**Point-foot walking robot for locomotion research**

**Who and why**
- University and company labs that test learned walking need a two-legged robot that can fall, be caught and go again, indoors and on outdoor paths.
- It stands on two point feet and balances by stepping. Hip roll, hip pitch and knee are driven on each leg.

**Performance**
- Each driven joint: 30 N m continuous, 80 N m peak, 15 rad/s.
- Payload: 10 kg on a rack held by M5 screws.
- Lift a foot at least 250 mm from walking height.
- Swing a leg at least 70° outward and 15° inward.
- Know every joint angle at power-up, without a homing move.

**Size and mass**
- At most 1,000 mm tall with legs stretched.
- At most 500 mm wide when standing, cables included.
- At most 22 kg without payload, so that two people can lift it.

**Power and safety**
- 48 V supply, up to 1,000 W, from a battery changed without tools.
- At least 1.5 hours of walking per charge.
- A stop button cuts the drives even if one contact or switch has failed. The computer stays on.
- An overhead sling catches falls: 1,500 N upward in all.

**Environment**
- Up to 35 °C. Dust and splashes at the joints; no use in heavy rain.

**Volume and supply**
- 50 robots a year.
- We have the usual machine-builder's workshop and suppliers: welding, casting, forging, composites, plastics and rubber moulding, 3D printing, sheet metal, machining, gear cutting, heat treatment, coating and electronics assembly.

---

## What one leg must carry

I budget 18.6 kg for the robot. With 10 kg of payload, one foot carries 28.6 × 9.81 = 281 N. I take thigh and shin at 300 mm each and walk with the knee bent 56°, which puts it 300 × sin 28° = 141 mm off the line from hip to foot.

| Axis | Load case | Torque needed |
|---|---|---|
| Hip roll | foot under the robot's middle, 105 mm inside the hip | 281 × 0.105 = 29.5 N m |
| Hip pitch | foot 130 mm ahead of the hip | 281 × 0.130 = 36.5 N m, briefly |
| Knee | standing on one leg | 281 × 0.141 = 39.6 N m |

The knee exceeds 30 N m, but the legs alternate. Carrying half the time, it averages 39.6/√2 = 28 N m rms. Its 80 N m peak gives 80/0.141 = 567 N at the foot, twice the loaded weight.

## Where six motors go

| Choice | Options | Decision |
|---|---|---|
| Knee motor | at the knee; at the hip with a belt; at the hip with a rod | Rod. Motor and output bearing alone weigh 0.64 kg; at the knee they add 0.64 × 0.3² = 0.058 kg m² to the swinging leg. A belt needs pretension on top of its working pull. |
| Knee direction | forward; backward | Backward. A forward knee leads the foot into a stair's riser. |
| Roll motors | behind the hips; in front | In front. The thigh swings 110° back but only 28° forward. |
| Reduction | 10:1 planetary; 100:1 strain-wave | Planetary. At 100:1 the motor would turn at about 14,300 rpm for 15 rad/s. |

Each roll drive turns an L-shaped bracket. The pitch drive sits inboard in it, and the knee drive outboard on the thigh, in line with the pitch axis.

The drums set the hip spacing. The corner of a pitch cap sweeps √(96² + 31²) = 100.9 mm about the roll axis. With hips 210 mm apart, neither cap crosses the middle. The knee cap sweeps √(98² + 31²) = 102.8 mm and passes under the deck sheet, whose underside is 106 mm above the hip. This is why the caps are cones: a cap of 50 mm radius at full length would sweep 110 mm.

## One actuator, six times

One design for all joints makes 300 a year and one spare to stock.

- **Motor:** frameless, 90 × 20 mm, 3.3 N m rated and 9 N m peak at 1,450 rpm.
- **Gears:** sun 12, planets 48, ring 108 teeth, module 0.7. The ratio is 1 + 108/12 = 10. At an assumed 92% efficiency this gives 30.4 and 82.8 N m, at 15.2 rad/s.
- **Output bearing:** one sealed crossed roller, 60 × 76 × 8 mm, takes thrust and tilting together. A second support behind the hip would stand in the thigh's way.
- **Angle:** one sensor reads the rotor, the other a wheel geared 27:30 to it. The pair repeats only after ten rotor turns, one turn of the output.
- **Heat:** the stator is bonded into a finned wall. The drive board lies on a thermal pad on the end shield.

## The knee rod

Crank and shin lever are both 35 mm long and form a parallelogram with the 300 mm rod. I set the lever at −164° to the shin, so that the linkage is square at 74°, midway through the 10° to 138° range. The rod force at 80 N m is then 80/0.035 = 2.3 kN in mid-range and 80/(0.035 × sin 26°) = 5.2 kN at both ends.

The rod is 12 × 10 mm. Its eye has 68 mm² left beside the needle cup and seal rebates: 5,200/68 = 76 MPa. When the torque reverses, its buckling load is π² × 71,000 × 1,000/300² = 7.8 kN, against 5.2 kN.

The shin's shank is an I-section with a 4 mm web. At peak torque, 80 × 170/300 = 45.3 N m acts 130 mm below the knee. The modulus there is about 2,200 mm³, so it sees 21 MPa. The thigh is a channel closed by a screwed cover, 38 mm wide together, with 2.5 mm walls and a 5 mm floor round the hub. The foot is a 66 mm rubber ball moulded on an aluminium core.

## Torso, sling and payload

An 8 mm hip plate carries both roll drives. Side plates, rear plate and deck make a tray behind it for battery and computer. Two handles bolt to the frame, take the sling and hold four M5 threads for the rack. With 750 N at the middle of a 100 mm top bar, bending is 750 × 100/4 = 18,750 N mm. The chamfered 14 × 9 mm section has a modulus of 267 mm³, so it sees 70 MPa.

## Materials and processes at 50 a year

No part that we make exceeds 900 a year, so I avoid casting and injection tools.

| Pieces | Material | Process and what it asks |
|---|---|---|
| Hip plate, brackets, thighs, covers, shins, cranks, rods | 7075-T6 | milled; pockets with cutter-sized corners |
| Side and rear plates, handles | 6061-T6 | milled; the plates' edge threads in a jig |
| Actuator housings, end shields, caps, foot cores | 6061-T6 | turned; fitting seats in one chucking where possible |
| Carriers, rotor hubs, encoder pinions, knee spacers and washers | 7075-T6 | turned; the pinions also hobbed |
| Suns, planets, planet and knee-linkage pins | 16MnCr5 | turned, gears hobbed, case-hardened, seats ground |
| Ring gears; stop pins | 42CrMo4 | turned, teeth broached; turned |
| Deck, tray, computer bracket, strap | 5052-H32 | laser-cut, bent where needed |
| Face bar, battery rail, bearing retainers | 7075-T6 | laser-cut |
| Carrier plates | phosphor bronze | laser-cut, bores reamed |
| Shells, top housing, guards, side fitting, cable clamp and cap | ASA | printed; visible parts painted |
| Encoder wheels | acetal | turned, hobbed |
| Foot balls | natural rubber | moulded on the core |
| Inset panel; pads | acrylic; silicone, foam | laser-cut |
| Circuit boards | FR4 | reflow soldered |

Motors, bearings, battery, computer, radio, inertial sensor, fans, switches and fasteners are bought.

## Power, stopping and cables

The pack holds 240 Wh at 48 V and gives 1,000 W. One joint at 80 N m and 15 rad/s would need 1,200 W, so peak torque and top speed can't come together.

The stop button has two contacts. Each opens one of two switch banks in series, while the computer's 12 V supply stays on. Without power the drives short their motor phases and the robot sinks on to its knee bumpers. A 2.2 ohm resistor takes braking energy that the pack can't.

Each drive has one 7 mm cable for power and data, plugged at both ends and gripped by clips or a clamp. The knee cables loop from the torso's sides to the drums at the hip, so no cable crosses a knee.

## Building and servicing it

Actuators are built and calibrated on the bench. The roll drives go on the hip plate, then brackets, pitch drives and thighs. Each thigh cover arrives with its knee drive, rod and shin; the knee pin goes in last. Upper frame, electronics, shells and handles follow. The battery slides in from behind and is held by a strap with two thumb screws.

## Check against the brief

| Target | Verdict |
|---|---|
| 30 / 80 N m, 15 rad/s | not shown yet: 30.4 / 82.8 N m and 15.2 rad/s by calculation, but not peak torque and full speed together; 30 N m needs 91% efficiency, and 92% is assumed; in proportion to voltage, speed falls to 12.3 rad/s at the pack's lowest 39 V, so the motor needs a faster winding or field weakening; heating and gear strength to be tested |
| 10 kg payload | to be tested: knee at 28 of 30 N m rms, or 29 if the robot weighs 20 kg, without the torque that swings the leg, which must be added to the sum before release |
| Foot lift 250 mm | met: leg shortens from 527 to 215 mm, 312 mm |
| Roll 70° out, 15° in | met: 80° and 22°; with the other leg upright, the feet meet at about 16° inward at walking height and 14° with both legs stretched, so stretched legs reach 15° only with one foot ahead of the other; the cable loops' slack at both ends is to be tested |
| Angle at power-up | met, once each zero is taught against its stop: the sensors tell 360° apart, and no joint's range exceeds 138° |
| 1,000 mm tall | met: 598 + 33 + 268 = 899 mm |
| 500 mm wide | met: within 452 mm over the cable loops |
| 22 kg | budget 18.6 kg; a tally of pieces comes nearer 20 kg; to be weighed |
| 48 V, 1,000 W, tool-free battery | met: a 48 V pack rated 1,000 W, held by two thumb screws |
| 1.5 hours | 240 Wh/120 W = 2 h on estimated walking power; to be tested |
| Stop with one failure | two contacts and two switch banks provide for it; to be tested on each robot |
| 1,500 N sling | handle bars met for a vertical pull, at 70 MPa against a yield of about 240 MPa; whole path to be tested |
| 35 °C, dust, splashes | joints sealed; to be tested |

Weak spots that stay open:
- One bearing carries each leg at the roll axis. I estimate sideways ringing near 60 Hz, still to be measured.
- The rod clears the knee spacer by only about 0.5 mm when the shin lies on its bare stop. About 0.8° more would close that, so I have to sum the tolerances of stop, pins and rod, and slim the rod if they use it up.
- There are no holding brakes. After a stop the robot sinks and can topple; I must ask the buyer whether a sling is always at hand on outdoor paths.
- The knee cable loops can snag. They need a guard, still to be drawn.
- A short sling would pull the handles inward, so it needs a spreader, which isn't in the model yet.

design.py (build123d, millimetres) builds the pieces and their assembly, and ends with product, the parts list, where each made piece names the folder of its shop programs. Its other words: bodies: what moves as one, the first standing still; joins: how the copies of a body hold; joints: a tree, each at 0 in the pose drawn; loops: pins that close a linkage; couples: gears, screws, belts and cables; cables: drawn only; order: each copy with the way it comes from, and how far; show: about six seconds of the product at work; yearly: how many are made in a year; spec: the ratings, loads, sizes and flows of such a product; drives: what moves each axis; tools: tool points with their payload; balances: it walks, flies, swims or balances. Part 1 of 4:

FILE: design.py
"""Point-foot biped with six planetary actuators: hip roll, hip pitch and knee on each leg."""

import functools
import math

from build123d import *


# ---- Axes. Torso sizes count from the point midway between the hips: x to the robot's left, y to the rear, z up.
HIP_X = 105
THIGH = SHIN = 300
BALL_R = 33
SIDES = {"right": -1, "left": 1}
POSE = {"right": (6, 26, 56), "left": (2.5, 21, 85)}  # roll inward, thigh back, knee bend
ROLL_RANGE, PITCH_RANGE, KNEE_RANGE = (-80, 22), (-28, 110), (10, 138)
_roll, _back, _bend = map(math.radians, POSE["right"])
HIP_Z = (THIGH * math.cos(_back) + SHIN * math.cos(_bend - _back)) * math.cos(_roll) + BALL_R

# ---- Shell
WALL, SEAM, SPLIT_GAP = 3, 0.3, 0.8
FACE_Y, SPLIT_Y, BACK_Y = -165, -48, 105
BODY_X, FLOOR_Z = 157, 104
CROWN_Z, CROWN_R = 177, 1100
CHEST_SLOPE = ((FACE_Y, 78), (-65, 170))
BACK_SLOPE = ((42, 172), (BACK_Y, 153))
ARM_SLOPE = ((FACE_Y + 9, -62), (FACE_Y, -12))
GUARD_R, GUARD_END, GUARD_Y = 62, -36, -149
ARCH = ((42, -27), (73, -GUARD_R))
ARCH_BEVEL = (24, 19)  # across and deep
NOTCH = ((133, -6), (114, -6), (98, 21), (151, 57), (BODY_X, 69))
FOLD_R, CORNER_R, EDGE_R = 12, 6, 4
SKID_W, SKID_L, SKID_H, SKID_Y = 50, 36, 9, -108
CHEST_VENT, CHEST_VENT_STEP, CHEST_VENT_SIZE = (117, 34.5), (-2.5, -9.5), (23, 2.6, -35)  # across and up the slope; length, width, angle
ARM_VENT, ARM_VENT_STEP, ARM_VENT_SIZE = (119.5, -33), (-8, -6), (28, 3, -59)
FACE_SCREWS = ((-81.5, -18), (0, 3), (81.5, -18))
TIP_SCREW = (142, -34)
SHOULDER_SCREWS = (-62, 20)
GUARD_PAD_Y = (-129, -137)  # where a knock on a hip guard is passed to the drum
GUARD_SCREW_R, GUARD_SCREW_ANGLES, GUARD_VENT = 58, (-54, -112), (-69, 11, 42)  # the vent's angle, width and length

# ---- Top housing
HEAD_PLAN = ((60, -136), (84, -112), (96, -72), (96, 50), (64, 72))
BROW_Z, ROOF_Y, ROOF_Z, ROOF_R = 202, -58, 268, 600
ROOF_CORNER, EAVE = (81, -63, 262), (96, -62, 247)
HEAD_EDGE_R, HEAD_WALL, SKIRT = 5, 2.5, 16  # a seam round the skirt lets the housing be printed apart
PANEL_W, PANEL_H, PANEL_Z, PANEL_T = 98, 73, 160, 1.5
CHEEK_PANEL = ((-98, 150), (-108, 192), (-62, 238), (30, 238), (44, 224), (44, 196), (-52, 196))
CHEEK_DEPTH, CHEEK_VENT, CHEEK_VENT_SIZE = 1, (-91, 180), (18, 1.8, -50)
CHEEK_SLIT, CHEEK_SLIT_W = ((-68, 194), (-64, 204), (-10, 204)), 2.5
HEAD_SCREWS_Y, HEAD_SCREW_Z = (-28, 24), 213
PORTS, PORTS_Z = (76, 14), 189  # the window to the computer's sockets
EXHAUST, EXHAUST_Z, EXHAUST_PITCH, EXHAUST_COUNT = (28, 4), 234, 9, 11  # slots high in the back, where the fans' air leaves

# ---- Handles and side fitting
HANDLE_X, HANDLE_T, HANDLE_BAR, HANDLE_EDGE = 159, 9, 14, 1.5
HANDLE_Y, HANDLE_SPAN, HANDLE_RAKE = -14, 136, 13
HANDLE_Z, HANDLE_FOOT, HANDLE_SCREWS_Z = (110, 208), 26, (119, 129)
PAYLOAD_SPAN, PAYLOAD_KG = 80, 10  # two M5 in each top bar take a payload's rack
OUTLET = (74, 116.5)  # where each knee cable leaves the torso's side
FITTING_BEND, FITTING_ANGLE, FITTING_NECK, FITTING_FLANGE = 21, 80, 13, 5
FITTING_BLOCK, FITTING_SCREWS = (31, 22, 34), ((68, 131), (80, 131))

# ---- Screws and fits. The short button screws, which clamp thin sheet, are bought with a nylon locking patch (DIN 267-28);
# the other screws into metal take medium threadlocker. Gears and needle cups are greased.
CLEAR = {2.5: 2.9, 3: 3.4, 4: 4.5, 5: 5.5}
PITCH = {2.5: 0.45, 3: 0.5, 4: 0.7, 5: 0.8, 6: 1}
COUNTERBORE = {3: 6, 4: 8, 5: 9.5}
COUNTERSINK = 1.66  # its depth for ISO 10642 M3
LEAD, PRESS, TIGHT, PIN_FIT, SLIP, PILOT, GLUE = 0.5, 0.02, 0.03, 0.04, 0.03, 0.1, 0.06
INSERT_D, INSERT_L, INSERT_HOLE = 4, 6, 3.95
CABLE_D, CABLE_MOUTH = 7, 5.6
CABLE_SLOT, BUSH_L, BUSH_SQUEEZE = (17, 9), 14, 0.2  # a drive plug passes the slot
GRIP_D = 6.4  # clips and clamp squeeze a cable's jacket to this
P_CLIP_W, P_CLIP_T, P_CLIP_REACH, P_CLIP_SPACER = 6, 1.3, 9, 4
HIP_STOP_PIN, HIP_STOP_SLEEVE, STOP_BEYOND = (6, 18), (12, 9), 2  # padded, hardened pins end each hip's travel so many degrees past its range

# ---- Actuator: z runs along its axis from the output face to the cap
DRUM_R, FLANGE_R, FLANGE_Z = 52, 53, 17
NOSE_D, NOSE_Z, MOUNT_Z = 85, 1, 9  # the H8/e8 pilot
MOUNT_R, MOUNT_COUNT, MOUNT_THREAD = 47.5, 8, 10  # eight M4 on a 95 circle
OUTPUT_R, DOWEL_R, DOWEL_D, DOWEL_ANGLES = 17.5, 21, 5, (60, -60)  # six M5 and two dowels
DOWEL_SLOT, DOWEL_SLOT_DEPTH = 1.5, 6  # in a link, each dowel has this much radial room
CROSS_ROLLER, CROSS_Z, LIP_R, HUB_R = (60, 76, 8), 3, 35.5, 33  # CRBS 608 V
# Both its rings are clamped. A link's rim meets the inner ring NIP before its floor meets the carrier. The four joint screws (1.2 N m)
# press motor housing, ring gear and retainer on the outer ring; the joint stays JOINT_GAP open and is sealed with flange sealant.
NIP, JOINT_GAP = 0.1, 0.2
MODULE, SUN_TEETH, PLANET_TEETH, SHIFT, BACKLASH = 0.7, 12, 48, 0.35, 0.04
RING_TEETH = SUN_TEETH + 2 * PLANET_TEETH
RATIO = 1 + RING_TEETH / SUN_TEETH
ORBIT_R = MODULE * (SUN_TEETH + PLANET_TEETH) / 2
RETAINER_Z, RETAINER_T = CROSS_Z + CROSS_ROLLER[2], 2
RING_R, RING_Z, RING_W, RING_PIN_R, RING_PIN_ANGLE, RING_NOTCH_D = 42, RETAINER_Z + RETAINER_T, 11, 42.5, 67.5, 4.04
PLANET_Z, PLANET_CUP, PLANET_END_D, COLLAR_D, CAGE_T = RING_Z + 0.5, (8, 12, 10), 5, 14, 2.5  # HK0810
CAGE_Z = PLANET_Z + PLANET_CUP[2] + 0.1
JOINT_Z, JOINT_R, JOINT_ANGLE, JOINT_SEAT_Z = 26.5, 47.5, 22.5, 18
FIN_Z, FIN_PITCH, FIN_GAP, FIN_DEPTH, FIN_COUNT = 28, 3, 1.5, 2, 6
BAND_Z, BAND_SEAM = 50, 0.6  # the fine groove that parts the smooth band from the fins
STATOR, ROTOR, STACK_Z, END_TURN = (66, 90, 20), (56, 65, 20), 32.5, 3.5  # bore, outside, stack
ROTOR_BEARING, ROTOR_BEARING_Z, BOSS_R = (12, 21, 5), (32, 49), 13  # 6801
WAVE_WASHER = (17.6, 20.6, 1)  # it preloads both through the upper outer ring, which slides in the end shield
HUB_BORE, HUB_Z, HUB_W, KEY = 14, 38.5, 10, (4, 4, 8)  # DIN 6885 key
# Encoders
# One sensor reads a magnet on the rotor's axis, the other one on a wheel that turns 9 times to the rotor's 10. The two angles together
# repeat only after a whole turn of the output, so a joint knows its angle at power-up. Its zero is taught against its stop.
PINION_TEETH, WHEEL_TEETH, ENCODER_Z, ENCODER_W, STUB_D = 27, 30, 58.5, 3, 5
ROTOR_MAGNET, OUTPUT_MAGNET, WHEEL_BEARING = (6, 2.5), (4, 2), (3, 7, 3)  # 683
WHEEL_AXIS = (-MODULE * (PINION_TEETH + WHEEL_TEETH) / 2, 0)
SHIELD_Z, CAP_Z, TIP_Z, CAP_R, TIP_R, CAP_WALL = 58, 60, 77, 50, 31, 2
CAP_BORE, CAP_SCREW_R, CAP_SEAT_D, CAP_SEAT_Z = 83, 48, 6.5, 61.5
PAD_Z, PAD_T, RECESS_R, BOARD_T, BOARD_R, BOARD_SCREW_R = 63, 0.5, 32, 1.6, 39.5, 36
BOARD_Z = PAD_Z + PAD_T
EXIT_Z, EXIT_FROM, BUSH_FROM = 70, 24, 31
P_CLIP_Y = BUSH_FROM + BUSH_L + P_CLIP_W / 2
DRIVE_SOCKET, SOCKET_Y, PLUG_NOSE, PLUG_L = (16, 8.5, 12), 14, (14, 6, 8), 8  # two power and two bus pins
POWER_PINS, BUS_PINS, ANCHORS = ((-4.5, 0), (0.5, 0)), ((4.5, 1), (4.5, -1)), ((-7.3, 4), (7.3, 4))  # XT30 2+2: power pins 5 apart, bus pins 2
PINS_BACK, PIN_D, PIN_L, PIN_HOLE = 4, 1.6, 2.2, 1.9  # an angled socket's pins stand PINS_BACK behind its middle
LEAD_D, LEAD_HOLES = 2.6, {1.5: 2.15, 4: 3.75}  # a motor lead over its sleeve; holes for leads, by mm2
SOCKET_AXIS = EXIT_Z - BOARD_Z - BOARD_T
PHASE_PADS = [(-13, -34), (0, -36), (13, -34)]  # straight over the winding, outside the rotor

# ---- Hip bracket: y along the roll axis, x outboard
ROLL_FACE_Y, BRACKET_PAD, BRACKET_R, LINK_T = -77, 10, 54, MOUNT_Z - NOSE_Z
ROLL_STOP_R, ROLL_LUG, PITCH_STOP_R, PITCH_LUG_R, STOP_BOSS_R, STOP_BOSS_T = 56, (59, 18), 61, 67, 9, 11
RIB_H, RIB_ROOT, RIB_TIP, RIB_FILLET = 6, 14, 3, 8.5  # two ribs brace the arm beside the pitch actuator's flange

# ---- Thigh: x from hip to knee, y to the front, z outboard
THIGH_HALF, SKIN, THIGH_HUB_R, THIGH_BLEND = 19, 2.5, 60, 35
THIGH_FRONT, THIGH_BACK, KNEE_R = 24, -50, 20
FRONT_WALL_END, BACK_WALL_END = 244, 304
KNEE_BOSS_D, KNEE_BOSS_H, KNEE_HEAD_D = 36, 3.5, 20
KNEE_FACE_Z, THIGH_PAD_R, THIGH_PAD_T = 21, 26, 8
HUB_FLOOR_T, HUB_FLOOR_END = 5, 85  # the thick floor that takes the roll moment to the walls
RIM_SCREW_R, RIM_SCREW_ANGLES, EDGE_SCREWS, SCREW_EDGE, SCREW_BOSS_R = 56, (45, 90, 135, 225, 270), (105, 170, 235), 4.3, 3.7
POCKET_R = 5.5
THIGH_DOWEL, STOP_D, STOP_END_D = (-RIM_SCREW_R, 0), 8, 6
BUMPER_D, BUMPER_L, BUMPER_ARM, BUMPER_GIVE = 16, 32, 45, 3  # the folding shin meets it so many degrees before the bare pin
SPANNER_R, SPANNER_D = 7.5, 2.5  # holes by which the knee pin is held while its screw is tightened

# ---- Knee linkage, all of it
CRANK_R, LEVER_ANGLE, EYE_R = 35, -164, 11
ROD_CUP, ROD_W, ROD_PLAY = (10, 14, 10), 12, 0.5  # HN1010
KNEE_CUP, THRUST_WASHER, KNEE_SPIGOT_D = (12, 16, 10), (20, 36, 1.5), 10  # HN1210
KNEE_PLAY, WASHER_SEAT = 0.3, (19.8, 41)  # the washers lie in sunk seats, which give the knee its end play and leave a land for each seal
SPACER_BORE, SPACER_WALL = 12.4, 1  # at the knee spacer's waist, which the rod clears when the shin lies on its stop
SEAL, SEAL_GAP = (16, 1.8), 1.5  # O-rings on the ends of the cups and eyes, squeezed between the faces that turn on each other
LEVER_HEAD_D, LEVER_TIP_D, ROD_REBATE, ROD_WASHER = 12, 8, 23, (10.5, 20, 2)  # ISO 7089
CRANK_HUB_R, CRANK_PIN_DEPTH, CLIP = 27, 13.5, (8, 16, 1)  # DIN 6799 8

# ---- Shin and foot: x from knee to ball
SHIN_W, SHIN_HUB_R, SLOT_END = 30, 19, 12
SHIN_ROWS = ((40, 36, SHIN_W, 0.2), (68, 34, 29, 1.5), (98, 32, 26, 2.5), (130, 29, 23.5, 3), (162, 27, 23, 3), (194, 27, 25, 4), (220, 29, 28, 7.5),
    (243, 32, 32, 13))  # x, depth, width, corner
SHIN_POCKET, SHIN_WEB = ((72, 12), (196, 8.5)), 4
SPIGOT_D, SPIGOT_L, FOOT_SEAT = 20, 20, 12
CONE_D, CONE_END, CORE_D = (33, 45), 276, 28
TREAD_PITCH, TREAD_DEPTH, TREAD_COUNT = 6.5, 0.6, 17  # degrees from rib to rib

# ---- Frame, all of it but the hip plate's lobes
PLATE_Y, FRAME_X, LOBE_R, PLATE_TOP = ROLL_FACE_Y - MOUNT_Z, 153.5, 65, 143
PLATE_ARCH, PLATE_NECK = ((39, -30), (71, -LOBE_R)), (53, 10)  # the neck's angle on the lobe, and its radius
PLATE_WINDOWS = (((0, 122), (104, 24)), ((107, 122), (58, 24)), ((-107, 122), (58, 24)), ((0, 86), (48, 16)))
PLATE_POCKETS, PLATE_WEB = (((0, 85), (108, 38)), ((99, 85), (50, 36)), ((-99, 85), (50, 36)), ((37, 38), (22, 40)), ((-37, 38), (22, 40))), 2
SIDE_T, SIDE_X, DECK_Z, DECK_T, SIDE_TOP = 8, FRAME_X - 4, 108, 2, 160
SIDE_SCREWS_Z, DECK_SCREWS_Y, SIDE_WINDOWS = (113, 137), (-38, -2, 34), ((-31, 134), (18, 134))
GUSSET, GUSSET_SCREW_Z, DECK_NOTCH_Y = ((-66, 72), (-56, DECK_Z)), 80, -50  # each side plate reaches down the hip plate's back
REAR_Y, REAR_T, REAR_TOP, REAR_DECK_X = 92, 10, 150, 88
BUTTON_X, BUTTON_Z, BUTTON_D, BUTTON_WALL = 116, 128, 16, 3
BATTERY, BATTERY_PLAY, BATTERY_NOSE, STRAP_X, STRAP_T = (148, 167, 32), 0.5, 3, 85, 2
RAIL, RAIL_AT, RAIL_SCREWS = (36, 12, 5), (48, 78), 20  # it keys the pack, and stops it short of its socket
BATTERY_PAD, BATTERY_PADS_Y = (120, 14, 1.5), (-30, 60)  # foam, squeezed to 1
TRAY_T, TRAY_Y, TRAY_FLANGE = 1, (-56, 86), 15
POST_X, POSTS_Y, POST_H = 83, (-28, 24), 45
BRACKET_T, BRACKET_X, BRACKET_Y, BRACKET_EARS, BRACKET_TOP = 2, 91, (-88, 56), (-40, 36), 221
BRACKET_Z = DECK_Z + TRAY_T + POST_H
COMPUTER, COMPUTER_Y, COMPUTER_SCREWS = (116, 104, 42), 2, (95, 90)
RADIO, RADIO_Y, RADIO_SCREWS = (46, 24, 14), -73, 36
IMU, IMU_Z, IMU_SCREWS = (40, 26, 12), 34, 32
SOCKET, SOCKET_SCREWS, SOCKET_NOSE, SOCKET_GAP = (30, 13, 16), 42, (24, 8, 8), 0.5
RESISTOR, RESISTOR_Z, RESISTOR_SCREWS = (50, 29, 15), -4, (39.7, 21.4)  # size HS50
POWER_BOARD, POWER_Z, POWER_SCREWS, POWER_GAP = (140, 90), 97, (128, 78), 6
ROLL_SOCKET_Z, FAN_PLUG_Z, BUTTON_PLUG_Z, PITCH_SOCKET, COMPUTER_PLUG, BATTERY_LEAD = 74, 88, 100, (11, 86), (-40, 133), (6, 116)
BRAKE_PLUG_Z = 59
FACE_BAR_T, FACE_BAR_W, FACE_BAR_KNEE, FACE_POST, FACE_POST_L = 3, 16, (62, 5), (45, 5), 70
FACE_BAR_Y = PLATE_Y - FACE_POST_L
CLAMP_W, CLAMP_Y, CLAMP_ROOM, CLAMP_JAW, CLAMP_CAP_T, CLAMP_SCREW_X = 58, (-77.9, -47), (46, 14), 12, 11, 21
FAN, FAN_T, FAN_SCREWS, FAN_GAP = 40, 10, 32, 6
REAR_SCREWS_Z, REAR_THREAD, DECK_THREAD = (124, 142), 7.5, 9
LUG_T, CASE_THREAD, BUTTON_L = 3, 6, 26


# ---- Helpers

UP, DOWN = (Align.CENTER, Align.CENTER, Align.MIN), (Align.CENTER, Align.CENTER, Align.MAX)


def facet(a, b, c, inset=0):
    """The plane through three corners, anticlockwise from outside, moved inward by inset."""
    a, b, c = map(Vector, (a, b, c))
    normal = (b - a).cross(c - a).normalized()
    return Plane(a - normal * inset, z_dir=normal)


def slope(line, inset=0):
    """The plane across the torso through a line of its side view."""
    return facet((0, *line[0]), (1, *line[0]), (0, *line[1]), inset)


def front(y):
    """The plane at y as seen from the front: its axes are x and z, and it faces forward."""
    return Plane.XZ.offset(-y)


def both(points):
    return [*points, *[(-x, z) for x, z in reversed(points)]]


def polar(r, angle, centre=(0, 0)):
    return (centre[0] + r * math.cos(math.radians(angle)), centre[1] + r * math.sin(math.radians(angle)))


def creases(part):
    """The edges at which two faces meet at an angle."""
    sides = {}
    for face in part.faces():
        for edge in face.edges():
            sides.setdefault(edge, []).append(face)
    return [e for e, f in sides.items() if len(f) == 2 and f[0].normal_at(e @ 0.5).get_angle(f[1].normal_at(e @ 0.5)) > 3]


def level(z, up=1):
    """The plane at z, whose axes are x and y if it faces up, x and -y if it faces down."""
    return Plane((0, 0, z), x_dir=(1, 0, 0), z_dir=(0, 0, up))


def flank(x, way=1):
    """The plane at x that faces toward way."""
    return Plane((x, 0, 0), x_dir=(0, way, 0), z_dir=(way, 0, 0))


def ring_of(r, count, start=0):
    return [polar(r, start + 360 * k / count) for k in range(count)]


def corners(size, centre=(0, 0)):
    return [(centre[0] + i * size[0] / 2, centre[1] + j * size[1] / 2) for i in (-1, 1) for j in (-1, 1)]


def on(face, points):
    """Places on a face, from points given by the two coordinates that change across it."""
    normal = max(range(3), key=lambda k: abs(tuple(face.z_dir)[k]))
    return [Location(face.shift_origin((*p[:normal], tuple(face.origin)[normal], *p[normal:]))) for p in points]


def drill(face, points, d, depth):
    with Locations(*on(face, points)):
        Cylinder(d / 2, depth, align=DOWN, mode=Mode.SUBTRACT)


def tap(face, points, size, depth):
    """Blind threads, drilled three pitches deeper."""
    drill(face, points, size, depth)
    drill(face, points, round(size - PITCH[size], 2), depth + 3 * PITCH[size])


def counterbore(face, points, size, sunk, depth):
    drill(face, points, COUNTERBORE[size], sunk)
    drill(face, points, CLEAR[size], depth)


def lead_in(face, points, d, size=LEAD):
    with Locations(*on(face, points)):
        Cone(d / 2 - 0.5, d / 2 + size, size + 0.5, align=DOWN, mode=Mode.SUBTRACT)


def seat(face, points, d, depth, lead=LEAD):
    """Fitting bores with their lead-in."""
    drill(face, points, d, depth)
    lead_in(face, points, d, lead)


def boss(face, points, d, height):
    with Locations(*on(face, points)):
        Cylinder(d / 2, height, align=UP)


def oval(size):
    with BuildSketch() as slot:
        SlotOverall(*size)
    return slot.sketch


def cable_slot(face, centre, depth):
    extrude(on(face, [centre])[0] * oval(CABLE_SLOT), -depth, mode=Mode.SUBTRACT)


def notch(face, centre, width, depth):
    """An opening with a round top, which runs out at the shell's lower edge."""
    drill(face, [centre], width, depth)
    with Locations(*on(face, [(centre[0], centre[1] - width)])):
        Box(*((width, 2 * width) if abs(face.x_dir.Z) < 0.5 else (2 * width, width)), depth, align=DOWN, mode=Mode.SUBTRACT)


def keyhole(d, reach):
    """A cable's seat with the narrower mouth through which it is pressed in, open toward x."""
    with BuildSketch() as hole:
        Circle(d / 2)
        Rectangle(reach, CABLE_MOUTH, align=(Align.MIN, Align.CENTER))
    return hole.sketch


def chamfered(profile):
    """A turned outline of (r, z) corners; a third number breaks that corner."""
    points = []
    for k, (r, z, *size) in enumerate(profile):
        if not size:
            points.append((r, z))
            continue
        for other in (profile[k - 1], profile[(k + 1) % len(profile)]):
            share = size[0] / math.dist((r, z), other[:2])
            points.append((r + (other[0] - r) * share, z + (other[1] - z) * share))
    return points


def section(profile):
    with BuildSketch(Plane.XZ) as half:
        Polygon(*chamfered(profile), align=None)
    return half.sketch


def sleeve(bore, outside, z0, z1, edge=0.3):
    return [(bore / 2, z0, edge), (outside / 2, z0, edge), (outside / 2, z1, edge), (bore / 2, z1, edge)]


def grooves(r, starts, width, depth):
    return [corner for z in starts for corner in ((r, z), (r - depth, z), (r - depth, z + width), (r, z + width))]


def tangents(a, ra, b, rb):
    """The four points at which a belt round two circles leaves them."""
    heading = math.degrees(math.atan2(b[1] - a[1], b[0] - a[0]))
    spread = math.degrees(math.acos((ra - rb) / math.dist(a, b)))
    return [polar(ra, heading - spread, a), polar(rb, heading - spread, b), polar(rb, heading + spread, b), polar(ra, heading + spread, a)]


def lobe(a, ra, b, rb):
    with BuildSketch() as shape:
        Polygon(*tangents(a, ra, b, rb), align=None)
        for centre, r in ((a, ra), (b, rb)):
            with Locations(centre):
                Circle(r)
    return shape.sketch


def vents(centre, step, size, count=3, hands=(1, -1)):
    with BuildSketch() as slots:
        for hand in hands:
            with Locations(*[(hand * (centre[0] + step[0] * (k - (count - 1) / 2)), centre[1] + step[1] * (k - (count - 1) / 2)) for k in range(count)]):
                SlotOverall(*size[:2], rotation=hand * size[2])
    return slots.sketch


# ---- Shell


@functools.cache
def trunk(inset=0):
    """The torso's body, running back at its full front outline; with inset, the room inside it."""
    shoulder_z = CROWN_Z - CROWN_R + math.sqrt(CROWN_R**2 - BODY_X**2)
    tip = polar(GUARD_R, GUARD_END, (HIP_X, 0))
    (ax, az), (bx, bz) = ARCH
    lean = (bx - ax) / (az - bz)
    with BuildPart() as body:
        with BuildSketch(front(FACE_Y + inset)) as outline:
            with BuildLine():
                Polyline((0, az), *ARCH, (HIP_X, -GUARD_R))
                RadiusArc((HIP_X, -GUARD_R), tip, -GUARD_R)
                Polyline(tip, *NOTCH, (BODY_X, shoulder_z))
                mirror(about=Plane.YZ)
                ThreePointArc((BODY_X, shoulder_z), (0, CROWN_Z), (-BODY_X, shoulder_z))
            make_face()
            if inset:
                offset(amount=-inset, kind=Kind.INTERSECTION)
            else:
                fillet(outline.vertices().filter_by(lambda v: v.Y < FLOOR_Z and abs(v.X) > 1 and abs(abs(v.X) - HIP_X) > 1), CORNER_R)
        extrude(amount=FACE_Y - BACK_Y + 2 * inset)
        for line in (CHEST_SLOPE, BACK_SLOPE):
            split(bisect_by=slope(line, inset), keep=Keep.BOTTOM)
        fillet([e for e in body.edges() if e.length > BODY_X and e.center().Z > NOTCH[-1][1] and abs(e.center().X) < 1 and e.center().Y < BACK_Y - WALL - 1],
            FOLD_R - inset)
        split(bisect_by=slope(ARM_SLOPE, inset), keep=Keep.BOTTOM)
        for step in (1.2, -0.4):  # the bevel round the arch
            wide = ARCH_BEVEL[0] * step + inset
            corner = ax + wide * (math.hypot(1, lean) - lean)
            with BuildSketch(front(FACE_Y + inset + ARCH_BEVEL[1] * (1 - step))):
                Polygon(*both([(corner + lean * (az + wide + 2 * GUARD_R), -2 * GUARD_R), (corner, az + wide)]), align=None)
        loft(ruled=True, mode=Mode.SUBTRACT)
        if not inset:
            rims = [e for e in creases(body.part) if abs(e.center().X) > NOTCH[2][0] - CORNER_R and e.center().Z > tip[1] + 2 and e.center().Y < BACK_Y - 1]
            fillet(rims, EDGE_R)
    return body.part


def head_plan(grow=0):
    with BuildSketch() as plan:
        Polygon(*both(HEAD_PLAN), align=None)
        offset(amount=grow, kind=Kind.INTERSECTION)
        fillet(plan.vertices(), max(HEAD_EDGE_R + grow, 1))
    return plan.sketch


@functools.cache
def head(inset=0):
    """The top housing's body, running down into the trunk; with inset, the room inside it."""
    brow = (*HEAD_PLAN[0], BROW_Z)
    with BuildPart() as body:
        with BuildSketch(front(FACE_Y)):
            with Locations((0, ROOF_Z - ROOF_R)):
                Circle(ROOF_R - inset)
        extrude(amount=FACE_Y - BACK_Y)
        with BuildSketch(Plane.XY.offset(NOTCH[-1][1])):
            Polygon(*both(HEAD_PLAN), align=None)
            if inset:
                offset(amount=-inset, kind=Kind.INTERSECTION)
        extrude(amount=ROOF_Z, mode=Mode.INTERSECT)
        split(bisect_by=slope((brow[1:], ROOF_CORNER[1:]), inset), keep=Keep.BOTTOM)
        for plane in (facet(brow, EAVE, ROOF_CORNER, inset), facet(ROOF_CORNER, EAVE, Vector(EAVE) + (0, 1, 0), inset)):
            split(bisect_by=plane, keep=Keep.BOTTOM)
            o, n = plane.origin, plane.z_dir
            split(bisect_by=Plane((-o.X, o.Y, o.Z), z_dir=(-n.X, n.Y, n.Z)), keep=Keep.BOTTOM)
        if not inset:
            fillet([e for e in body.edges() if e.center().Z > FLOOR_Z], HEAD_EDGE_R)
    return body.part


CHEST = Plane((0, *CHEST_SLOPE[0]), x_dir=(1, 0, 0), z_dir=slope(CHEST_SLOPE).z_dir)
FAN_SEATS = [CHEST.location * Pos(hand * CHEST_VENT[0], CHEST_VENT[1], -WALL - FAN_GAP) * Rot(180, 0, 0) for hand in SIDES.values()]
TIP_SCREWS = both([TIP_SCREW])
TIP_SEAT_Y, FACE_SEAT_Y = FACE_Y + 7.5, FACE_Y + WALL
HANDLE_FEET = [HANDLE_Y + way * HANDLE_SPAN / 2 for way in (-1, 1)]
BUTTONS = both([(BUTTON_X, BUTTON_Z)])
STRAP_SCREWS = both([(STRAP_X, DECK_Z + BATTERY[2] / 2)])
REAR_SHELL_SCREWS = both([(SIDE_X - 9, BUTTON_Z)])


@functools.cache
def torso_skin():
    """The wall that front and rear shell are cut from."""
    with BuildPart() as skin:
        add(trunk())
        add(trunk(WALL), mode=Mode.SUBTRACT)
        with BuildSketch(Plane.YZ):  # open behind the hip plate and under the deck, where the legs swing
            Polygon((PLATE_Y - SEAM, -LOBE_R - 1), (BACK_Y + 1, -LOBE_R - 1), (BACK_Y + 1, FLOOR_Z), (-THIGH_HUB_R, FLOOR_Z),
                (ROLL_FACE_Y, NOTCH[-1][1] + CORNER_R), (PLATE_Y - SEAM, NOTCH[-1][1] + CORNER_R), align=None)
        extrude(amount=HIP_X + LOBE_R, both=True, mode=Mode.SUBTRACT)
        opening = extrude(Plane.XY.offset(CHEST_SLOPE[0][1] + WALL) * head_plan(SKIRT + SEAM), ROOF_Z, mode=Mode.SUBTRACT)
        rim = split(Pos(0, -SEAM, 0) * opening, CHEST, mode=Mode.PRIVATE).faces().filter_by(CHEST)[0]
        extrude(rim, 1, dir=-CHEST.z_dir, both=True, mode=Mode.SUBTRACT)  # no feather edge on the slope
        with Locations(*[(hand * BODY_X, y, HANDLE_Z[0] + HANDLE_FOOT / 2) for hand in SIDES.values() for y in HANDLE_FEET]):
            Box(4 * WALL, HANDLE_BAR + 1, HANDLE_FOOT + 1, mode=Mode.SUBTRACT)
    return skin.part


def shoulder_seats(y):
    """Two sunk seats by which a shell is screwed down on the side plates."""
    screws = both([(SIDE_X, y)])
    boss(level(SIDE_TOP), screws, 10, WALL + 1.5)
    drill(level(CROWN_Z), screws, 6.4, CROWN_Z - SIDE_TOP - WALL)
    drill(level(CROWN_Z), screws, CLEAR[3], CROWN_Z - SIDE_TOP)


def make_front_shell():
    with BuildPart() as shell:
        add(torso_skin())
        split(bisect_by=front(SPLIT_Y), keep=Keep.TOP)
        for hand in SIDES.values():  # room for the roll actuators and the hip guards
            axis = Plane((hand * HIP_X, ROLL_FACE_Y, 0), z_dir=(0, -1, 0)).location
            add(axis * revolve(section([(0, 0), (FLANGE_R + 1, 0), (FLANGE_R + 1, CAP_Z + 1), (DRUM_R, CAP_SEAT_Z + 5), (CAP_SCREW_R - 3, CAP_SEAT_Z + 5),
                (TIP_R + 1, TIP_Z + 1), (0, TIP_Z + 1)]), Axis.Z, mode=Mode.PRIVATE), mode=Mode.SUBTRACT)
            with BuildSketch(front(GUARD_Y - PILOT)):
                with Locations((hand * (ARCH[1][0] - SEAM + GUARD_R), -GUARD_R + 10)):
                    Rectangle(2 * GUARD_R, 2 * (GUARD_R - 10) + 2 * (NOTCH[0][1] + 1))
            extrude(amount=GUARD_Y - PILOT - PLATE_Y, mode=Mode.SUBTRACT)
        with BuildSketch(Plane.XY.offset(ARCH[0][1] + 1)):  # skid under the arch
            with Locations((0, SKID_Y)):
                RectangleRounded(SKID_W, SKID_L, 2 * CORNER_R)
        extrude(amount=-SKID_H - 1, taper=40)
        extrude(CHEST.offset(1) * vents(CHEST_VENT, CHEST_VENT_STEP, CHEST_VENT_SIZE), -WALL - 2, mode=Mode.SUBTRACT)
        extrude(front(FACE_Y) * vents(ARM_VENT, ARM_VENT_STEP, ARM_VENT_SIZE), -3 * WALL - 3, mode=Mode.SUBTRACT)
        with Locations(*FAN_SEATS):  # a duct from the slots to each fan
            add(tube(FAN - 2, FAN + 2, FAN_GAP + 1, -FAN_GAP - 1))
        with Locations(*[at * Pos(*p) for at in FAN_SEATS for p in corners((FAN_SCREWS, FAN_SCREWS))]):
            Cylinder(3.5, FAN_GAP + 1, align=DOWN)
            Cylinder(1.2, FAN_GAP + 1, align=DOWN, mode=Mode.SUBTRACT)
        boss(front(FACE_BAR_Y - FACE_BAR_T), FACE_SCREWS, 10, WALL + 0.5)
        boss(front(GUARD_Y), TIP_SCREWS, 8, 10)
        for points, seat_y in ((FACE_SCREWS, FACE_SEAT_Y), (TIP_SCREWS, TIP_SEAT_Y)):
            drill(front(FACE_Y), points, 6.6, seat_y - FACE_Y)
            drill(front(FACE_Y), points, CLEAR[3], GUARD_Y - FACE_Y)
        shoulder_seats(SHOULDER_SCREWS[0])
    return shell.part


def make_rear_shell():
    """Its openings run out downward, so that it is lowered over the buttons and the plugged knee cables."""
    back = Plane.XZ.offset(-BACK_Y).reverse()
    with BuildPart() as shell:
        add(torso_skin())
        split(bisect_by=front(SPLIT_Y + SPLIT_GAP), keep=Keep.BOTTOM)
        with Locations((0, BACK_Y, DECK_Z + BATTERY[2] + 2)):
            Box(BATTERY[0] + 6, 3 * WALL, 2 * BATTERY[2], align=DOWN, mode=Mode.SUBTRACT)
        shoulder_seats(SHOULDER_SCREWS[1])
        drill(back, STRAP_SCREWS, CLEAR[4], WALL)
        drill(back, REAR_SHELL_SCREWS, CLEAR[3], WALL)
        boss(flank(FRAME_X), FITTING_SCREWS, 8, 1)
        for hand, button in zip(SIDES.values(), BUTTONS):
            notch(back, button, BUTTON_D + 6, WALL)
            notch(flank(hand * BODY_X, hand), (OUTLET[0], OUTLET[1] - 1), CABLE_SLOT[0] + 3, WALL)
        drill(flank(BODY_X), FITTING_SCREWS, CLEAR[3], BODY_X - FRAME_X)
    return shell.part


def top_of_trunk(x, y):
    return trunk().find_intersection_points(Axis((x, y, ROOF_Z), (0, 0, -1)))[0][0].Z


def skirt():
    """The hollow blend at the top housing's foot, lofted round its plan; its rim lies flush in the shell."""
    rim = head_plan().wires()[0]
    spots = {}
    for edge in rim.edges():
        count = 3 if edge.geom_type == GeomType.CIRCLE else max(2, round(edge.length / 11))
        for k in range(count + 1):
            at, way = edge @ (k / count), edge % (k / count)
            out = Vector(way.Y, -way.X)
            spots[round(math.atan2(at.X, ROOF_Y / 2 - at.Y), 4)] = at, out if out.dot(at - (0, ROOF_Y / 2)) > 0 else -out
    path = [(Vector(0, HEAD_PLAN[0][1]), Vector(0, -1)), *[spots[a] for a in sorted(spots) if 0.01 < a < math.pi - 0.01],
        (Vector(0, HEAD_PLAN[-1][1]), Vector(0, 1))]
    sections = []
    for at, out in path:
        point = lambda far, high: at + out * far + Vector(0, 0, top_of_trunk(*tuple(at + out * far)[:2]) + high)
        arc = point(-0.5, SKIRT), point(SKIRT * 0.3, SKIRT * 0.36), point(SKIRT, 0)
        under = arc[2], point(SKIRT, -WALL), point(SKIRT, -WALL) - out, point(1 - WALL, -WALL - 2), point(1 - WALL, SKIRT), arc[0]
        sections.append(Wire([Edge.make_three_point_arc(*arc), *[Edge.make_line(a, b) for a, b in zip(under, under[1:])]]))
    half = Solid.make_loft(sections, ruled=True)
    return half.fuse(half.mirror(Plane.YZ))


def make_top_housing():
    face_y, side_x = HEAD_PLAN[0][1], HEAD_PLAN[2][0]
    screws = [(y, HEAD_SCREW_Z) for y in HEAD_SCREWS_Y]
    with BuildPart() as cheeks:
        with BuildSketch(Plane.YZ) as panel:
            Polygon(*CHEEK_PANEL, align=None)
            fillet(panel.vertices(), EDGE_R)
        extrude(amount=BODY_X, both=True)
        add(head(CHEEK_DEPTH), mode=Mode.SUBTRACT)
    with BuildPart() as backing:  # it doubles the ribs between the cheek vents
        with Locations((0, *CHEEK_VENT)):
            Cylinder(CHEEK_VENT_SIZE[0] - 2, 2 * BODY_X, rotation=(0, 90, 0))
        add(head(CHEEK_DEPTH), mode=Mode.INTERSECT)
        add(head(2 * HEAD_WALL - CHEEK_DEPTH), mode=Mode.SUBTRACT)
    with BuildPart() as housing:
        add(head())
        add(trunk(WALL), mode=Mode.SUBTRACT)
        add(skirt())
        add(head(HEAD_WALL), mode=Mode.SUBTRACT)
        add(backing.part)
        add(cheeks.part, mode=Mode.SUBTRACT)
        extrude(Plane.YZ * vents(CHEEK_VENT, (3, 3.5), CHEEK_VENT_SIZE, 4, (1,)), BODY_X, both=True, mode=Mode.SUBTRACT)
        with BuildSketch(Plane.YZ):
            for a, b in zip(CHEEK_SLIT, CHEEK_SLIT[1:]):
                add(lobe(a, CHEEK_SLIT_W / 2, b, CHEEK_SLIT_W / 2))
        extrude(amount=BODY_X, both=True, mode=Mode.SUBTRACT)
        with Locations((0, face_y, PANEL_Z)):  # window with a ledge for the inset panel
            along = (Align.CENTER, Align.MIN, Align.CENTER)
            with Locations((0, WALL - 1, 0)):
                Box(PANEL_W + 4, WALL, PANEL_H + 4, align=along)
            Box(PANEL_W + 2 * SEAM, PANEL_T + 1, PANEL_H + 2 * SEAM, align=along, mode=Mode.SUBTRACT)
            Box(PANEL_W - 12, 2 * WALL, PANEL_H - 12, align=along, mode=Mode.SUBTRACT)
        with BuildSketch(front(BACK_Y)):
            with Locations((0, PORTS_Z)):
                RectangleRounded(*PORTS, WALL)
            with Locations((0, EXHAUST_Z)), GridLocations(EXHAUST_PITCH, 0, EXHAUST_COUNT, 1):
                SlotOverall(*EXHAUST, rotation=90)
        extrude(amount=BACK_Y - HEAD_PLAN[3][1], mode=Mode.SUBTRACT)
        for hand in SIDES.values():
            boss(flank(hand * BRACKET_X, hand), screws, 10, WALL)
            drill(flank(hand * side_x, hand), screws, CLEAR[3], side_x - BRACKET_X)
    return housing.part


def make_inset_panel():
    with BuildPart() as panel:
        with BuildSketch():
            RectangleRounded(PANEL_W, PANEL_H, 1)
        extrude(amount=PANEL_T)
    return panel.part


GUARD_SCREWS = [polar(GUARD_SCREW_R, angle, (HIP_X, 0)) for angle in GUARD_SCREW_ANGLES]


def make_hip_guard(hand):
    """The band under a roll actuator, which carries the tip of the face."""
    axis, tip = (HIP_X, 0), polar(GUARD_R, GUARD_END, (HIP_X, 0))
    with BuildPart() as guard:
        with BuildSketch(front(PLATE_Y)) as band:
            with Locations(axis):
                Circle(GUARD_R)
            Polygon(ARCH[1], (HIP_X, -GUARD_R), axis, (ARCH[1][0], 0), align=None)
            Polygon((ARCH[1][0], -LOBE_R), (HIP_X + LOBE_R, -LOBE_R), polar(LOBE_R, GUARD_END, axis), axis, (ARCH[1][0], tip[1]), align=None,
                mode=Mode.INTERSECT)
            with Locations(axis):
                Circle(FLANGE_R + 1, mode=Mode.SUBTRACT)
            fillet([band.vertices().sort_by(Axis.X)[-1], band.vertices().group_by(Axis.X)[0].sort_by(Axis.Y)[-1]], 2)
        extrude(amount=PLATE_Y - GUARD_Y)
        with BuildSketch(front(GUARD_Y)):  # lug over the cap's cone
            Polygon(*[polar(r, GUARD_END - turn, axis) for r, turn in ((46, 0), (46, 13), (GUARD_SCREW_R, 17), (GUARD_SCREW_R, 0))], align=None)
        extrude(amount=-INSERT_L - 0.5)
        with BuildSketch(front(GUARD_PAD_Y[0])):
            Polygon(axis, *[polar(2 * GUARD_R, angle, axis) for angle in GUARD_SCREW_ANGLES], align=None)
            with Locations(axis):
                Circle(GUARD_SCREW_R, mode=Mode.INTERSECT)
                Circle(DRUM_R + SEAM, mode=Mode.SUBTRACT)
        extrude(amount=GUARD_PAD_Y[0] - GUARD_PAD_Y[1])
        drill(front(GUARD_Y), [TIP_SCREW], INSERT_HOLE, INSERT_L + 1.5)
        drill(front(PLATE_Y).reverse(), GUARD_SCREWS, INSERT_HOLE, INSERT_L + 3)
        with Locations(Pos(HIP_X, (PLATE_Y + GUARD_Y) / 2, 0) * Rot(0, -GUARD_VENT[0], 0) * Pos(GUARD_SCREW_R, 0, 0)):
            Box(GUARD_R - CAP_R, GUARD_VENT[2], GUARD_VENT[1], mode=Mode.SUBTRACT)
        if hand < 0:
            mirror(about=Plane.YZ, mode=Mode.REPLACE)
    return guard.part


HANDLE_SCREWS = [(way * HANDLE_SPAN / 2, z) for way in (-1, 1) for z in HANDLE_SCREWS_Z]
HANDLE_SUNK, HANDLE_RUN_OUT = 4.2, 2.7
PAYLOAD_HOLES = both([(PAYLOAD_SPAN / 2, HANDLE_Z[1] - HANDLE_BAR / 2)])


def make_handle():
    """In its own plane: x along the torso, y up, z outward from the frame. The two stand over the centre of mass, and take the tether's sling."""
    low, top = HANDLE_Z
    stand, knee = HANDLE_X - FRAME_X, low + HANDLE_FOOT
    out, inn = HANDLE_SPAN / 2 + HANDLE_BAR / 2, HANDLE_SPAN / 2 - HANDLE_BAR / 2
    with BuildPart() as handle:
        with BuildSketch(Plane.XY.offset(stand)) as outline:
            Polygon(*both([(out, low), (out, knee), (out - HANDLE_RAKE, top)]), align=None)
            Polygon(*both([(inn, low), (inn, knee), (inn - HANDLE_RAKE + 2, top - HANDLE_BAR)]), align=None, mode=Mode.SUBTRACT)
            chamfer(outline.vertices().group_by(Axis.Y)[-1], 6)
            fillet(outline.vertices().filter_by_position(Axis.Y, top - HANDLE_BAR, top - HANDLE_BAR), 7)
        extrude(amount=HANDLE_T)
        chamfer([e for z in (0, -1) for e in handle.edges().group_by(Axis.Z)[z]], HANDLE_EDGE)
        with BuildSketch():
            with Locations(*[(way * HANDLE_SPAN / 2, low + HANDLE_FOOT / 2) for way in (-1, 1)]):
                Rectangle(HANDLE_BAR, HANDLE_FOOT)
        extrude(amount=stand)
        extrude(split(outline.sketch, front(knee + HANDLE_RUN_OUT), mode=Mode.PRIVATE), HANDLE_EDGE, dir=(0, 0, 1))
        with Locations(*[(x, knee + HANDLE_RUN_OUT, stand) for x in (-out, 1 - inn, inn - 1, out)]):  # the inner chamfers run out above the feet
            Cone(HANDLE_EDGE + 0.5, 0, HANDLE_EDGE + 0.5, align=UP, mode=Mode.SUBTRACT)
        counterbore(level(stand + HANDLE_T), HANDLE_SCREWS, 4, HANDLE_SUNK, stand + HANDLE_T)
        drill(level(stand + HANDLE_T), PAYLOAD_HOLES, 5, HANDLE_T)
    return handle.part


FITTING_X = BODY_X + FITTING_FLANGE
FITTING_MOUTH = Pos(FITTING_X, *OUTLET) * Pos(0, 0, -FITTING_BEND) * Rot(0, FITTING_ANGLE, 0) * Pos(0, 0, FITTING_BEND) * Rot(0, 90, 0)

def make_side_fitting():
    """The elbow that leads the left knee's cable down; the cable is pressed into it from behind."""
    turn, root = Axis((FITTING_X, OUTLET[0], OUTLET[1] - FITTING_BEND), (0, 1, 0)), flank(FITTING_X).shift_origin((FITTING_X, *OUTLET))
    wide, long = FITTING_BLOCK[1:]
    channel = keyhole(CABLE_D + 0.2, wide)
    with BuildPart() as fitting:
        with BuildSketch(root):
            with Locations((0, 6)):
                RectangleRounded(wide, 28, 1)
        extrude(amount=0.1 - FITTING_FLANGE)  # the ridges and paint of the two printed faces fill the rest
        with BuildSketch(root):
            Rectangle(wide, FITTING_NECK)
        revolve(axis=turn, revolution_arc=FITTING_ANGLE)
        with BuildPart() as block:
            with Locations(FITTING_MOUTH * Pos(3, 0, -2)):
                Box(*FITTING_BLOCK, align=UP)
            chamfer(block.edges().filter_by(Axis.Y), 7)
        extrude(root * channel, -FITTING_FLANGE, mode=Mode.SUBTRACT)
        revolve(root * channel, turn, FITTING_ANGLE, mode=Mode.SUBTRACT)
        extrude(FITTING_MOUTH * Rot(0, 0, 90) * channel, long, mode=Mode.SUBTRACT)
        drill(flank(FITTING_X), FITTING_SCREWS, CLEAR[3], FITTING_FLANGE)
    return fitting.part


# ---- Actuator

MOUNT_HOLES = ring_of(MOUNT_R, MOUNT_COUNT)
OUTPUT_HOLES = ring_of(OUTPUT_R, 6, 30)
DOWEL_HOLES = [polar(DOWEL_R, angle) for angle in DOWEL_ANGLES]
DOWEL_SLOTS = [[polar(DOWEL_R + way * DOWEL_SLOT / 2, angle) for way in (-1, 1)] for angle in DOWEL_ANGLES]
PLANET_AXES = ring_of(ORBIT_R, 3)
JOINT_HOLES = ring_of(JOINT_R, 4, JOINT_ANGLE)
RING_PINS = ring_of(RING_PIN_R, 2, RING_PIN_ANGLE)
CAP_SCREWS, P_CLIP_SCREW = ring_of(CAP_SCREW_R, 6), (P_CLIP_REACH, P_CLIP_Y)
CAP_HOLES = [*CAP_SCREWS, P_CLIP_SCREW]
BOARD_HOLES = [polar(BOARD_SCREW_R, angle) for angle in (30, 150, 225, 315)]
WALL_HOLES, WALL_HOLE_D, WALL_HOLE_DEPTH = ring_of(46.2, 16, 11.25), 5.5, 14  # they lighten the gear housing
HUB_HOLES, HUB_HOLE_D = ring_of(17.5, 6, 30), 13
PLANET_HOLES, PLANET_HOLE_D = ring_of(10.7, 6), 6
PLANET_BORE, ROTOR_SEAT_D = PLANET_CUP[1] - TIGHT, ROTOR_BEARING[1] - PRESS


def tip_radius(teeth, shift):
    return MODULE * (teeth / 2 + 1 + shift)


def toothed(teeth, shift, outer, inner, backlash):
    """An involute outline with a tooth along x, from outer to inner modules beside the shifted pitch circle."""
    pitch_r, pressure = MODULE * teeth / 2, math.radians(20)
    base_r, top, root = pitch_r * math.cos(pressure), pitch_r + MODULE * (shift + outer), pitch_r + MODULE * (shift - inner)
    involute = lambda r: math.tan(a := math.acos(min(base_r / r, 1))) - a
    half = lambda r: math.degrees((MODULE * (math.pi / 2 + 2 * shift * math.tan(pressure)) - backlash) / (2 * pitch_r) + involute(pitch_r) - involute(r))
    foot = max(root, base_r)
    radii = (foot, (foot + top) / 2, top)
    edges = []
    for k in range(teeth):
        at = lambda r, way, k=k: (*polar(r, 360 * k / teeth + way * half(r)), 0)
        edges += [Edge.make_three_point_arc(*[at(r, way) for r in radii]) for way in (-1, 1)]
        edges += [Edge.make_line(at(top, -1), at(top, 1)), Edge.make_line(at(root, 1), at(root, -1, k + 1))]
        if foot > root:
            edges += [Edge.make_line(at(root, way), at(foot, way)) for way in (-1, 1)]
    return Face(Wire.combine(edges)[0])


GEAR_FIN = FIN_Z - 2 * FIN_PITCH + FIN_GAP
GEAR_TOP_Z, GEAR_STEP_Z, CROSS_SEAT_R = JOINT_Z - JOINT_GAP, RETAINER_Z - JOINT_GAP, (CROSS_ROLLER[1] - TIGHT) / 2
GEAR_HOUSING = [
    (LIP_R, NOSE_Z), ((NOSE_D - PILOT) / 2, NOSE_Z, LEAD), ((NOSE_D - PILOT) / 2, MOUNT_Z), (FLANGE_R, MOUNT_Z, LEAD), (FLANGE_R, FLANGE_Z, LEAD),
    (DRUM_R, FLANGE_Z),
    *grooves(DRUM_R, [GEAR_FIN], FIN_GAP, FIN_DEPTH), (DRUM_R, GEAR_TOP_Z, LEAD), (RING_R, GEAR_TOP_Z, LEAD), (RING_R, GEAR_STEP_Z),
    (CROSS_SEAT_R, GEAR_STEP_Z, LEAD), (CROSS_SEAT_R, CROSS_Z), (LIP_R, CROSS_Z),
]


def make_gear_housing():
    with BuildPart() as housing:
        revolve(section(GEAR_HOUSING), Axis.Z)
        tap(level(MOUNT_Z, -1), MOUNT_HOLES, 4, MOUNT_THREAD)
        counterbore(level(MOUNT_Z, -1), JOINT_HOLES, 3, JOINT_SEAT_Z - MOUNT_Z, JOINT_Z - MOUNT_Z)
        drill(level(GEAR_TOP_Z), RING_PINS, 4, GEAR_TOP_Z - RING_Z)  # each reaches more than half round its dowel, and holds it
        drill(level(GEAR_TOP_Z), WALL_HOLES, WALL_HOLE_D, WALL_HOLE_DEPTH)
    return housing.part


def make_bearing_retainer():
    with BuildPart() as retainer:
        with BuildSketch():
            Circle(RING_R - 0.5)
            Circle(LIP_R, mode=Mode.SUBTRACT)
        extrude(amount=RETAINER_T)
    return retainer.part


RING = sleeve(2 * LIP_R, 2 * RING_R - PILOT, 0, RING_W, LEAD)


def ring_gaps():
    return toothed(RING_TEETH, -SHIFT, 1.25, 1, -BACKLASH)


def make_ring_gear():
    """It slides into its seat, clocked and keyed by the two dowels that stand there."""
    with BuildPart() as ring:
        revolve(section(RING), Axis.Z)
        extrude(ring_gaps(), RING_W, dir=(0, 0, 1), mode=Mode.SUBTRACT)
        drill(level(RING_W), RING_PINS, RING_NOTCH_D, RING_W)
    return ring.part


COLLAR_SUNK, HOLLOW_Z, HOLLOW_D = 1, 9, 22
CARRIER = [(0, HOLLOW_Z), (HOLLOW_D / 2, HOLLOW_Z), (HOLLOW_D / 2, NIP), (CROSS_ROLLER[0] / 2, NIP, LEAD), (CROSS_ROLLER[0] / 2, RETAINER_Z), (HUB_R, RETAINER_Z),
    (HUB_R, RING_Z), (0, RING_Z)]


def make_carrier():
    with BuildPart() as carrier:
        revolve(section(CARRIER), Axis.Z)
        drill(level(RING_Z), OUTPUT_HOLES, 5, RING_Z)
        drill(level(RING_Z), DOWEL_HOLES, DOWEL_D - PRESS, RING_Z)
        drill(level(RING_Z), PLANET_AXES, COLLAR_D + 0.5, COLLAR_SUNK)
        seat(level(RING_Z - COLLAR_SUNK), PLANET_AXES, PLANET_CUP[0], RING_Z, 0.3)
    return carrier.part


PLANET_PIN = [
    (0, 1), ((PLANET_CUP[0] + PIN_FIT) / 2, 1, LEAD), ((PLANET_CUP[0] + PIN_FIT) / 2, RING_Z - COLLAR_SUNK), (COLLAR_D / 2, RING_Z - COLLAR_SUNK),
    (COLLAR_D / 2, PLANET_Z - 0.1),
    (PLANET_CUP[0] / 2, PLANET_Z - 0.1), (PLANET_CUP[0] / 2, CAGE_Z, 0.3), ((PLANET_END_D + PIN_FIT) / 2, CAGE_Z),
    ((PLANET_END_D + PIN_FIT) / 2, CAGE_Z + CAGE_T, 0.3), (0, CAGE_Z + CAGE_T),
]


def make_planet_pin():
    with BuildPart() as pin:
        revolve(section(PLANET_PIN), Axis.Z)
    return pin.part


def make_planet():
    with BuildPart() as planet:
        extrude(toothed(PLANET_TEETH, -SHIFT, 1, 1.25, BACKLASH), PLANET_CUP[2], dir=(0, 0, 1))
        seat(level(PLANET_CUP[2]), [(0, 0)], PLANET_BORE, PLANET_CUP[2], 0.3)
        drill(level(PLANET_CUP[2]), PLANET_HOLES, PLANET_HOLE_D, PLANET_CUP[2])
    return planet.part


def make_carrier_plate():
    with BuildPart() as plate:
        with BuildSketch() as outline:
            Circle(COLLAR_D)
            for centre in PLANET_AXES:
                add(lobe((0, 0), COLLAR_D, centre, COLLAR_D / 2))
            Circle(tip_radius(SUN_TEETH, SHIFT) + 1, mode=Mode.SUBTRACT)
        extrude(amount=CAGE_T)
        drill(level(CAGE_T), PLANET_AXES, PLANET_END_D, CAGE_T)
    return plate.part


SUN_END_Z, SUN_NECK_R, SHAFT_END_Z, STUB_END_Z = CAGE_Z + 0.4, 3.5, ROTOR_BEARING_Z[1] + ROTOR_BEARING[2], ENCODER_Z - 1
JOURNAL_R, HUB_SEAT_R = ROTOR_BEARING[0] / 2, (HUB_BORE + PRESS) / 2
SUN_SHAFT = [
    (0, PLANET_Z), (tip_radius(SUN_TEETH, SHIFT), PLANET_Z), (tip_radius(SUN_TEETH, SHIFT), SUN_END_Z), (SUN_NECK_R, SUN_END_Z),
    (SUN_NECK_R, ROTOR_BEARING_Z[0]),
    (JOURNAL_R, ROTOR_BEARING_Z[0], LEAD), (JOURNAL_R, ROTOR_BEARING_Z[0] + ROTOR_BEARING[2]), (HUB_BORE / 2, ROTOR_BEARING_Z[0] + ROTOR_BEARING[2]),
    (HUB_BORE / 2, HUB_Z - 1), (HUB_BORE / 2 + 1.5, HUB_Z - 1),
    (HUB_BORE / 2 + 1.5, HUB_Z), (HUB_SEAT_R, HUB_Z), (HUB_SEAT_R, ROTOR_BEARING_Z[1], 0.3), (JOURNAL_R, ROTOR_BEARING_Z[1]), (JOURNAL_R, SHAFT_END_Z, LEAD),
    ((STUB_D + PRESS) / 2, SHAFT_END_Z), ((STUB_D + PRESS) / 2, STUB_END_Z, 0.3), (0, STUB_END_Z),
]
KEY_SEAT_R, KEYWAY_R = HUB_BORE / 2 - 2.5, HUB_BORE / 2 + 1.8


def make_sun_shaft():
    with BuildPart() as shaft:
        revolve(section(SUN_SHAFT), Axis.Z)
        with BuildSketch(level(PLANET_Z)):
            Circle(JOURNAL_R)
            add(toothed(SUN_TEETH, SHIFT, 1, 1.25, BACKLASH), mode=Mode.SUBTRACT)
        extrude(amount=SUN_END_Z - PLANET_Z, mode=Mode.SUBTRACT)
        with BuildSketch(flank(KEY_SEAT_R)):
            with Locations((0, HUB_Z + HUB_W / 2)):
                SlotOverall(KEY[2], KEY[0], rotation=90)
        extrude(amount=KEY[1], mode=Mode.SUBTRACT)
    return shaft.part


RIM_R, STACK_END_Z = (ROTOR[0] - GLUE) / 2, STACK_Z + STATOR[2]
ROTOR_HUB = [
    (HUB_BORE / 2, HUB_Z, LEAD), (RIM_R - 2.5, HUB_Z), (RIM_R - 2.5, STACK_Z - 1.5), (RIM_R + 1.5, STACK_Z - 1.5), (RIM_R + 1.5, STACK_Z), (RIM_R, STACK_Z),
    (RIM_R, STACK_END_Z, LEAD), (RIM_R - 2.5, STACK_END_Z), (RIM_R - 2.5, HUB_Z + HUB_W), (HUB_BORE / 2, HUB_Z + HUB_W),
]


def make_rotor_hub():
    with BuildPart() as hub:
        revolve(section(ROTOR_HUB), Axis.Z)
        drill(level(HUB_Z + HUB_W), HUB_HOLES, HUB_HOLE_D, HUB_W)
        with Locations((0, 0, HUB_Z)):
            Box(KEYWAY_R, KEY[0], HUB_W, align=(Align.MIN, Align.CENTER, Align.MIN), mode=Mode.SUBTRACT)
    return hub.part


FLOOR_TOP_Z, BOSS_TOP_Z, SHOULDER_R = JOINT_Z + 2, ROTOR_BEARING_Z[0] + ROTOR_BEARING[2], 9
FINS = [FIN_Z + k * FIN_PITCH for k in range(FIN_COUNT)]
MOTOR_HOUSING = [
    (SHOULDER_R, JOINT_Z), (RING_R - 2.5, JOINT_Z), (RING_R - 2.5, RING_Z + RING_W), (RING_R - PILOT / 2, RING_Z + RING_W, LEAD), (RING_R - PILOT / 2, JOINT_Z),
    (DRUM_R, JOINT_Z, LEAD),
    *grooves(DRUM_R, FINS, FIN_GAP, FIN_DEPTH), *grooves(DRUM_R, [BAND_Z], BAND_SEAM, BAND_SEAM), (DRUM_R, SHIELD_Z, 0.3),
    ((STATOR[1] + GLUE) / 2, SHIELD_Z, LEAD), ((STATOR[1] + GLUE) / 2, STACK_Z), (STATOR[1] / 2 - 2, STACK_Z),
    (STATOR[1] / 2 - 2, FLOOR_TOP_Z), (BOSS_R, FLOOR_TOP_Z), (BOSS_R, BOSS_TOP_Z), (ROTOR_SEAT_D / 2, BOSS_TOP_Z, LEAD), (ROTOR_SEAT_D / 2, ROTOR_BEARING_Z[0]),
    (SHOULDER_R, ROTOR_BEARING_Z[0]),
]
JOINT_THREAD, CAP_THREAD = 8.5, 8.5


def make_motor_housing():
    with BuildPart() as housing:
        revolve(section(MOTOR_HOUSING), Axis.Z)
        tap(level(JOINT_Z, -1), JOINT_HOLES, 3, JOINT_THREAD)
        tap(level(SHIELD_Z), CAP_HOLES, 3, CAP_THREAD)
    return housing.part


SHIELD_FACE_Z, SPIGOT_R = SHIELD_Z - 1.5, (CAP_BORE - SLIP) / 2
O_RING, O_RING_Z, O_GROOVE = (80, 1), CAP_Z + 0.5, (1.5, 0.8)
SHIELD_SEAT_R, SPRING_Z = (ROTOR_BEARING[1] + PRESS) / 2, SHAFT_END_Z + WAVE_WASHER[2]
WHEEL_BEARING_Z, WHEEL_SEAT_D, WHEEL_BOSS_R = SHIELD_Z - WHEEL_BEARING[2], WHEEL_BEARING[1] - PRESS / 2, 25
END_SHIELD = [
    (SHIELD_SEAT_R, ROTOR_BEARING_Z[1], LEAD), (BOSS_R, ROTOR_BEARING_Z[1]), (BOSS_R, SHAFT_END_Z), (WHEEL_BOSS_R, SHAFT_END_Z), (WHEEL_BOSS_R, SHIELD_FACE_Z),
    (STATOR[1] / 2 + 0.01, SHIELD_FACE_Z, LEAD), (STATOR[1] / 2 + 0.01, SHIELD_Z), (DRUM_R, SHIELD_Z, 0.3),
    (DRUM_R, CAP_Z, 0.3), (SPIGOT_R, CAP_Z), *grooves(SPIGOT_R, [O_RING_Z], *O_GROOVE), (SPIGOT_R, PAD_Z, 0.3), (RECESS_R, PAD_Z), (RECESS_R, SHIELD_Z),
    (SHOULDER_R, SHIELD_Z), (SHOULDER_R, SPRING_Z), (SHIELD_SEAT_R, SPRING_Z),
]
PHASE_HOLE_D, WHEEL_HOLE_D = 5, 5.5


def make_end_shield():
    with BuildPart() as shield:
        revolve(section(END_SHIELD), Axis.Z)
        drill(level(CAP_Z), CAP_HOLES, CLEAR[3], CAP_Z - SHIELD_Z)
        drill(level(PAD_Z), BOARD_HOLES, 2.5, PAD_Z - SHIELD_FACE_Z)
        drill(level(PAD_Z), PHASE_PADS, PHASE_HOLE_D, PAD_Z - SHIELD_FACE_Z)
        seat(level(SHIELD_Z), [WHEEL_AXIS], WHEEL_SEAT_D, WHEEL_BEARING[2], 0.3)
        drill(level(SHIELD_Z), [WHEEL_AXIS], WHEEL_HOLE_D, SHIELD_Z - SHAFT_END_Z)
    return shield.part
